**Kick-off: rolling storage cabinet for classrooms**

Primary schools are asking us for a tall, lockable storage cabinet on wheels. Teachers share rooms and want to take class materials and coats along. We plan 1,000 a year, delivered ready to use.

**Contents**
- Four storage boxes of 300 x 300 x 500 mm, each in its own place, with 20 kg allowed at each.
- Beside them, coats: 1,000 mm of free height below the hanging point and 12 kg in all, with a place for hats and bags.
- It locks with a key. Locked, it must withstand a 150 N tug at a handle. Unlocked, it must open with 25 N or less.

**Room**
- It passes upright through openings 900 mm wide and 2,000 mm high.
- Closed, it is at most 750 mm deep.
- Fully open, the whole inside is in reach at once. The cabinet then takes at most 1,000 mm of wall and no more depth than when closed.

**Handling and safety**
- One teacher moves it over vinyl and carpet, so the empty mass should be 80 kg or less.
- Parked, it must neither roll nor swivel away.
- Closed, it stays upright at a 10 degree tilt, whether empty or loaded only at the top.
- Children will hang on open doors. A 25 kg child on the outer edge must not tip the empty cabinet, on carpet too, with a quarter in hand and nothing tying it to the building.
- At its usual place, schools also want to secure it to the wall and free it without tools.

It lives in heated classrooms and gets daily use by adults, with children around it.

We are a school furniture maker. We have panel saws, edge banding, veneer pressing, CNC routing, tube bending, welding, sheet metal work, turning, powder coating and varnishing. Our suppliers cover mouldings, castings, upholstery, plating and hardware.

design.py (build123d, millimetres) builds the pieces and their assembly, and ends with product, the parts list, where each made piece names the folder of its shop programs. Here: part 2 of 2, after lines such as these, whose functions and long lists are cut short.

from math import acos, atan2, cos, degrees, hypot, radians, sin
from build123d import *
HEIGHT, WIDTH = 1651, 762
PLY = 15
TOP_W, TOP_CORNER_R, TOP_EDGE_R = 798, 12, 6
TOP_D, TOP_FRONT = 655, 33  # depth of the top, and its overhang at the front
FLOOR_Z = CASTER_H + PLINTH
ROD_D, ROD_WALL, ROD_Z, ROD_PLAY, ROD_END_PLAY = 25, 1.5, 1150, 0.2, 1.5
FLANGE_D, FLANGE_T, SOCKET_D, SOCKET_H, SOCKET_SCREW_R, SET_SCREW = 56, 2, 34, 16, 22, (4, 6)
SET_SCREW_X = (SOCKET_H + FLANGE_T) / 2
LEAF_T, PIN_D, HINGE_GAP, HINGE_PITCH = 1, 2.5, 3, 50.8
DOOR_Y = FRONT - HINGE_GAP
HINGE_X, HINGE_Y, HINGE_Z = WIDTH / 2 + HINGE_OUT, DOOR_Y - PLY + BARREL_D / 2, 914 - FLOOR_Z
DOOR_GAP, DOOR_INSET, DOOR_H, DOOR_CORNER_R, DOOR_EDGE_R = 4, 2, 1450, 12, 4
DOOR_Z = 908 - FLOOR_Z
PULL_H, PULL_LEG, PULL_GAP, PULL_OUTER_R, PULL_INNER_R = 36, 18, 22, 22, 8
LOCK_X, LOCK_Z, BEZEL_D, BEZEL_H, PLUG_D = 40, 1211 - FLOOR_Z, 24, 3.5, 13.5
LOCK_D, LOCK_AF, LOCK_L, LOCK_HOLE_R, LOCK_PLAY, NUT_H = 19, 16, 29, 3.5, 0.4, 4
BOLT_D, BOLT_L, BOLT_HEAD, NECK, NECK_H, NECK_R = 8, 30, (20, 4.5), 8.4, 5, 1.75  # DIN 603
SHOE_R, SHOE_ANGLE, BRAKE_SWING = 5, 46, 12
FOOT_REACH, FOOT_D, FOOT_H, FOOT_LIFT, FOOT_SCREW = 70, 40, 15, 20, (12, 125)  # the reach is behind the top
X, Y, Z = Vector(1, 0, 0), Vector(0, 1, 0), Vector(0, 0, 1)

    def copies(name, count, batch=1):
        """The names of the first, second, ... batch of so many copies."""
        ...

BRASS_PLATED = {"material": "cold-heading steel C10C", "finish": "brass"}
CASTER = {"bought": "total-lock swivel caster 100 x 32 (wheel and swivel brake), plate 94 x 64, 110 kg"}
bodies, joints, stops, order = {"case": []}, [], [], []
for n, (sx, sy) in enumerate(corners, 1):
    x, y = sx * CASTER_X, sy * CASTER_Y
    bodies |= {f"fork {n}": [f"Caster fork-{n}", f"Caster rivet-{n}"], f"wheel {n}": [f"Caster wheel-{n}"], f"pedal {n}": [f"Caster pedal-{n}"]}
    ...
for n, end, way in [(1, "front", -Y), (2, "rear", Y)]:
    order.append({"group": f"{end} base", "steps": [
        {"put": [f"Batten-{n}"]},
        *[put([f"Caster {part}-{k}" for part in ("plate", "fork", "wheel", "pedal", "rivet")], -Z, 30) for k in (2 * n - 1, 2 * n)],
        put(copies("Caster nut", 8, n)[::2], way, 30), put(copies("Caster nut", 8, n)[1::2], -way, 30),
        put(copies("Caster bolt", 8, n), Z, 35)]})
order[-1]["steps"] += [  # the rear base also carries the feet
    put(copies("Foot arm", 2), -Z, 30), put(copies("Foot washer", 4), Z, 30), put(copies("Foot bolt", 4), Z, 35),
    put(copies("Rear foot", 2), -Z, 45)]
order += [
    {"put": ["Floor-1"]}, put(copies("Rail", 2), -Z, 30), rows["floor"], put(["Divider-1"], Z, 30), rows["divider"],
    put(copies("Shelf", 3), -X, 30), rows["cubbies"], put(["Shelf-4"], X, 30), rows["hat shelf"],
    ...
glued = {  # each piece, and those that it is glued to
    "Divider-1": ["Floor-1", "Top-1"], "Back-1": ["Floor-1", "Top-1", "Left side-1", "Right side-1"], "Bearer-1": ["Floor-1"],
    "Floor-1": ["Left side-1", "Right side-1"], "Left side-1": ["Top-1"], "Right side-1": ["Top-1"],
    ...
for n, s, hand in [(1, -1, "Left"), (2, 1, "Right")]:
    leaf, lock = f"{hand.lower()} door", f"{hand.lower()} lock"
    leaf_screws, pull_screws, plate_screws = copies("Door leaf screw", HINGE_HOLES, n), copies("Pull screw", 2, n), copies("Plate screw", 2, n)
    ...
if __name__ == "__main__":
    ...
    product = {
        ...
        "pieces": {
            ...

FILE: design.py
            "Lock nut": {"bought": "cam lock nut M19x1", "material": "steel DC01", "finish": "zinc steel",
                         "threads": [{"male": False, "d": LOCK_D, "pitch": 1, "from": [0, 0, 0], "to": [0, 0, NUT_H]}]},
            "Lock cam": {"bought": "straight lock cam 28 x 19 x 2.5", "material": "mild steel S235", "finish": "zinc steel"},
            # The teeth of these two washers are not drawn
            "Lock washer": {"bought": "toothed lock washer 19.5 x 28 x 0.8", "material": "spring steel", "finish": "zinc steel"},
            "Cam washer": {"bought": "serrated contact washer M4, 4.1 x 14.2 x 1", "material": "spring steel", "finish": "zinc steel"},
            "Cam screw": {"bought": "ISO7045 M4x10"},
            "Catch": {"bought": "steel-cased magnetic catch 20 N", "material": "steel DC01", "finish": "zinc steel", "grams": 40},
            "Catch plate": {"bought": "keeper plate 44 x 14 x 1.5", "material": "steel DC01", "finish": "zinc steel"},
            "Caster plate": {**CASTER, "material": "steel DC01", "finish": "zinc steel"},
            "Caster fork": {**CASTER, "material": "PA6-GF30", "finish": "#74747e plastic"},
            "Caster wheel": {**CASTER, "material": "PA6", "finish": "#4a4a52 plastic"},  # a hub with a PVC tread
            "Caster pedal": {**CASTER, "material": "PA6-GF30", "finish": "#303036 plastic"},
            "Caster rivet": {**CASTER, "material": "steel DC01", "finish": "zinc steel"},
            "Caster bolt": {"bought": "coach bolt DIN 603 M8x30", "material": "cold-heading steel C10C", "finish": "zinc steel",
                            "threads": [{"male": True, "d": BOLT_D, "pitch": 1.25, "from": [0, 0, -8], "to": [0, 0, -BOLT_L]}]},
            "Caster nut": {"bought": "nylon-insert nut DIN 985 M8", "material": "cold-heading steel C10C", "finish": "zinc steel",
                           "threads": [{"male": False, "d": BOLT_D, "pitch": 1.25, "from": [0, 0, 0], "to": [0, 0, 8]}]},
            "Rod socket": {"bought": "open wardrobe rod socket for 25 mm tube, with M4 thread", "material": "zinc", "finish": "chrome",
                           "threads": [{"male": False, "d": SET_SCREW[0], "pitch": 0.7,
                                        "from": [SET_SCREW_X, -SOCKET_D / 2, 0], "to": [SET_SCREW_X, -(ROD_D + ROD_PLAY) / 2, 0]}]},
            "Socket screw": {"bought": "WOOD 3x12"}, "Rod screw": {"bought": "ISO4026 M4x6"},
            "Divider bolt": {"bought": "ISO7045 M4x25"}, "Divider nut": {"bought": "ISO10511 M4"},
            "Case screw": {"bought": "WOOD 4x40", "finish": "blackened steel"},
            "Pull screw": {"bought": "WOOD 3.5x35"}, "Plate screw": {"bought": "WOOD 3x12"},
            "Case leaf screw": {"bought": "WOOD 3x12", **BRASS_PLATED}, "Door leaf screw": {"bought": "WOOD 3x12", **BRASS_PLATED},
        },
        "bodies": bodies, "joints": joints, "stops": stops, "order": order,
        "joins": [[name, other, "glue"] for name, others in glued.items() for other in others],
        "rolls": {"along": X, "wheels": [[f"wheel {n}", f"Caster wheel-{n}"] for n in range(1, 5)]},
        "carries": [*[{"on": [name], "newtons": 230} for name in [*copies("Shelf", 4), "Floor-1"]], {"on": ["Coat rod-1"], "newtons": 150}],
        "spec": {"size": [TOP_W, TOP_D - TOP_FRONT + HINGE_GAP + PLY + PULL_H + FOOT_REACH, HEIGHT], "grams": 90500,
                 "loads": [{"joint": "left door", "newtons": 150},  # a push on the folded door, and a child hanging on one
                           {"on": "Right door-1", "newtons": 270, "way": -Z, "at": [LOCK_X, DOOR_Y - PLY / 2, FLOOR_Z + DOOR_Z + DOOR_H / 2]},
                           # the same child at the free edge of the door when that stands at 90 degrees, borne by the hinge
                           {"on": "Hinge case leaf-2", "newtons": 270, "way": -Z,
                            "at": [HINGE_X, HINGE_Y - (HINGE_X - DOOR_GAP / 2), FLOOR_Z + DOOR_Z + DOOR_H / 2]}]},
        "show": [
            {"move": {"roll": 250}, "seconds": 1.2},
            {"move": {"brake 1": BRAKE_SWING, "brake 2": BRAKE_SWING}, "seconds": 0.4},
            {"move": {"left lock": 90, "right lock": 90}, "seconds": 0.6},
            {"move": {"left door": 260, "right door": 130}, "seconds": 2},
            {"move": {"left door": 0, "right door": 0}, "seconds": 1.6},
            {"move": {"left lock": 0, "right lock": 0}, "seconds": 0.5}],
    }
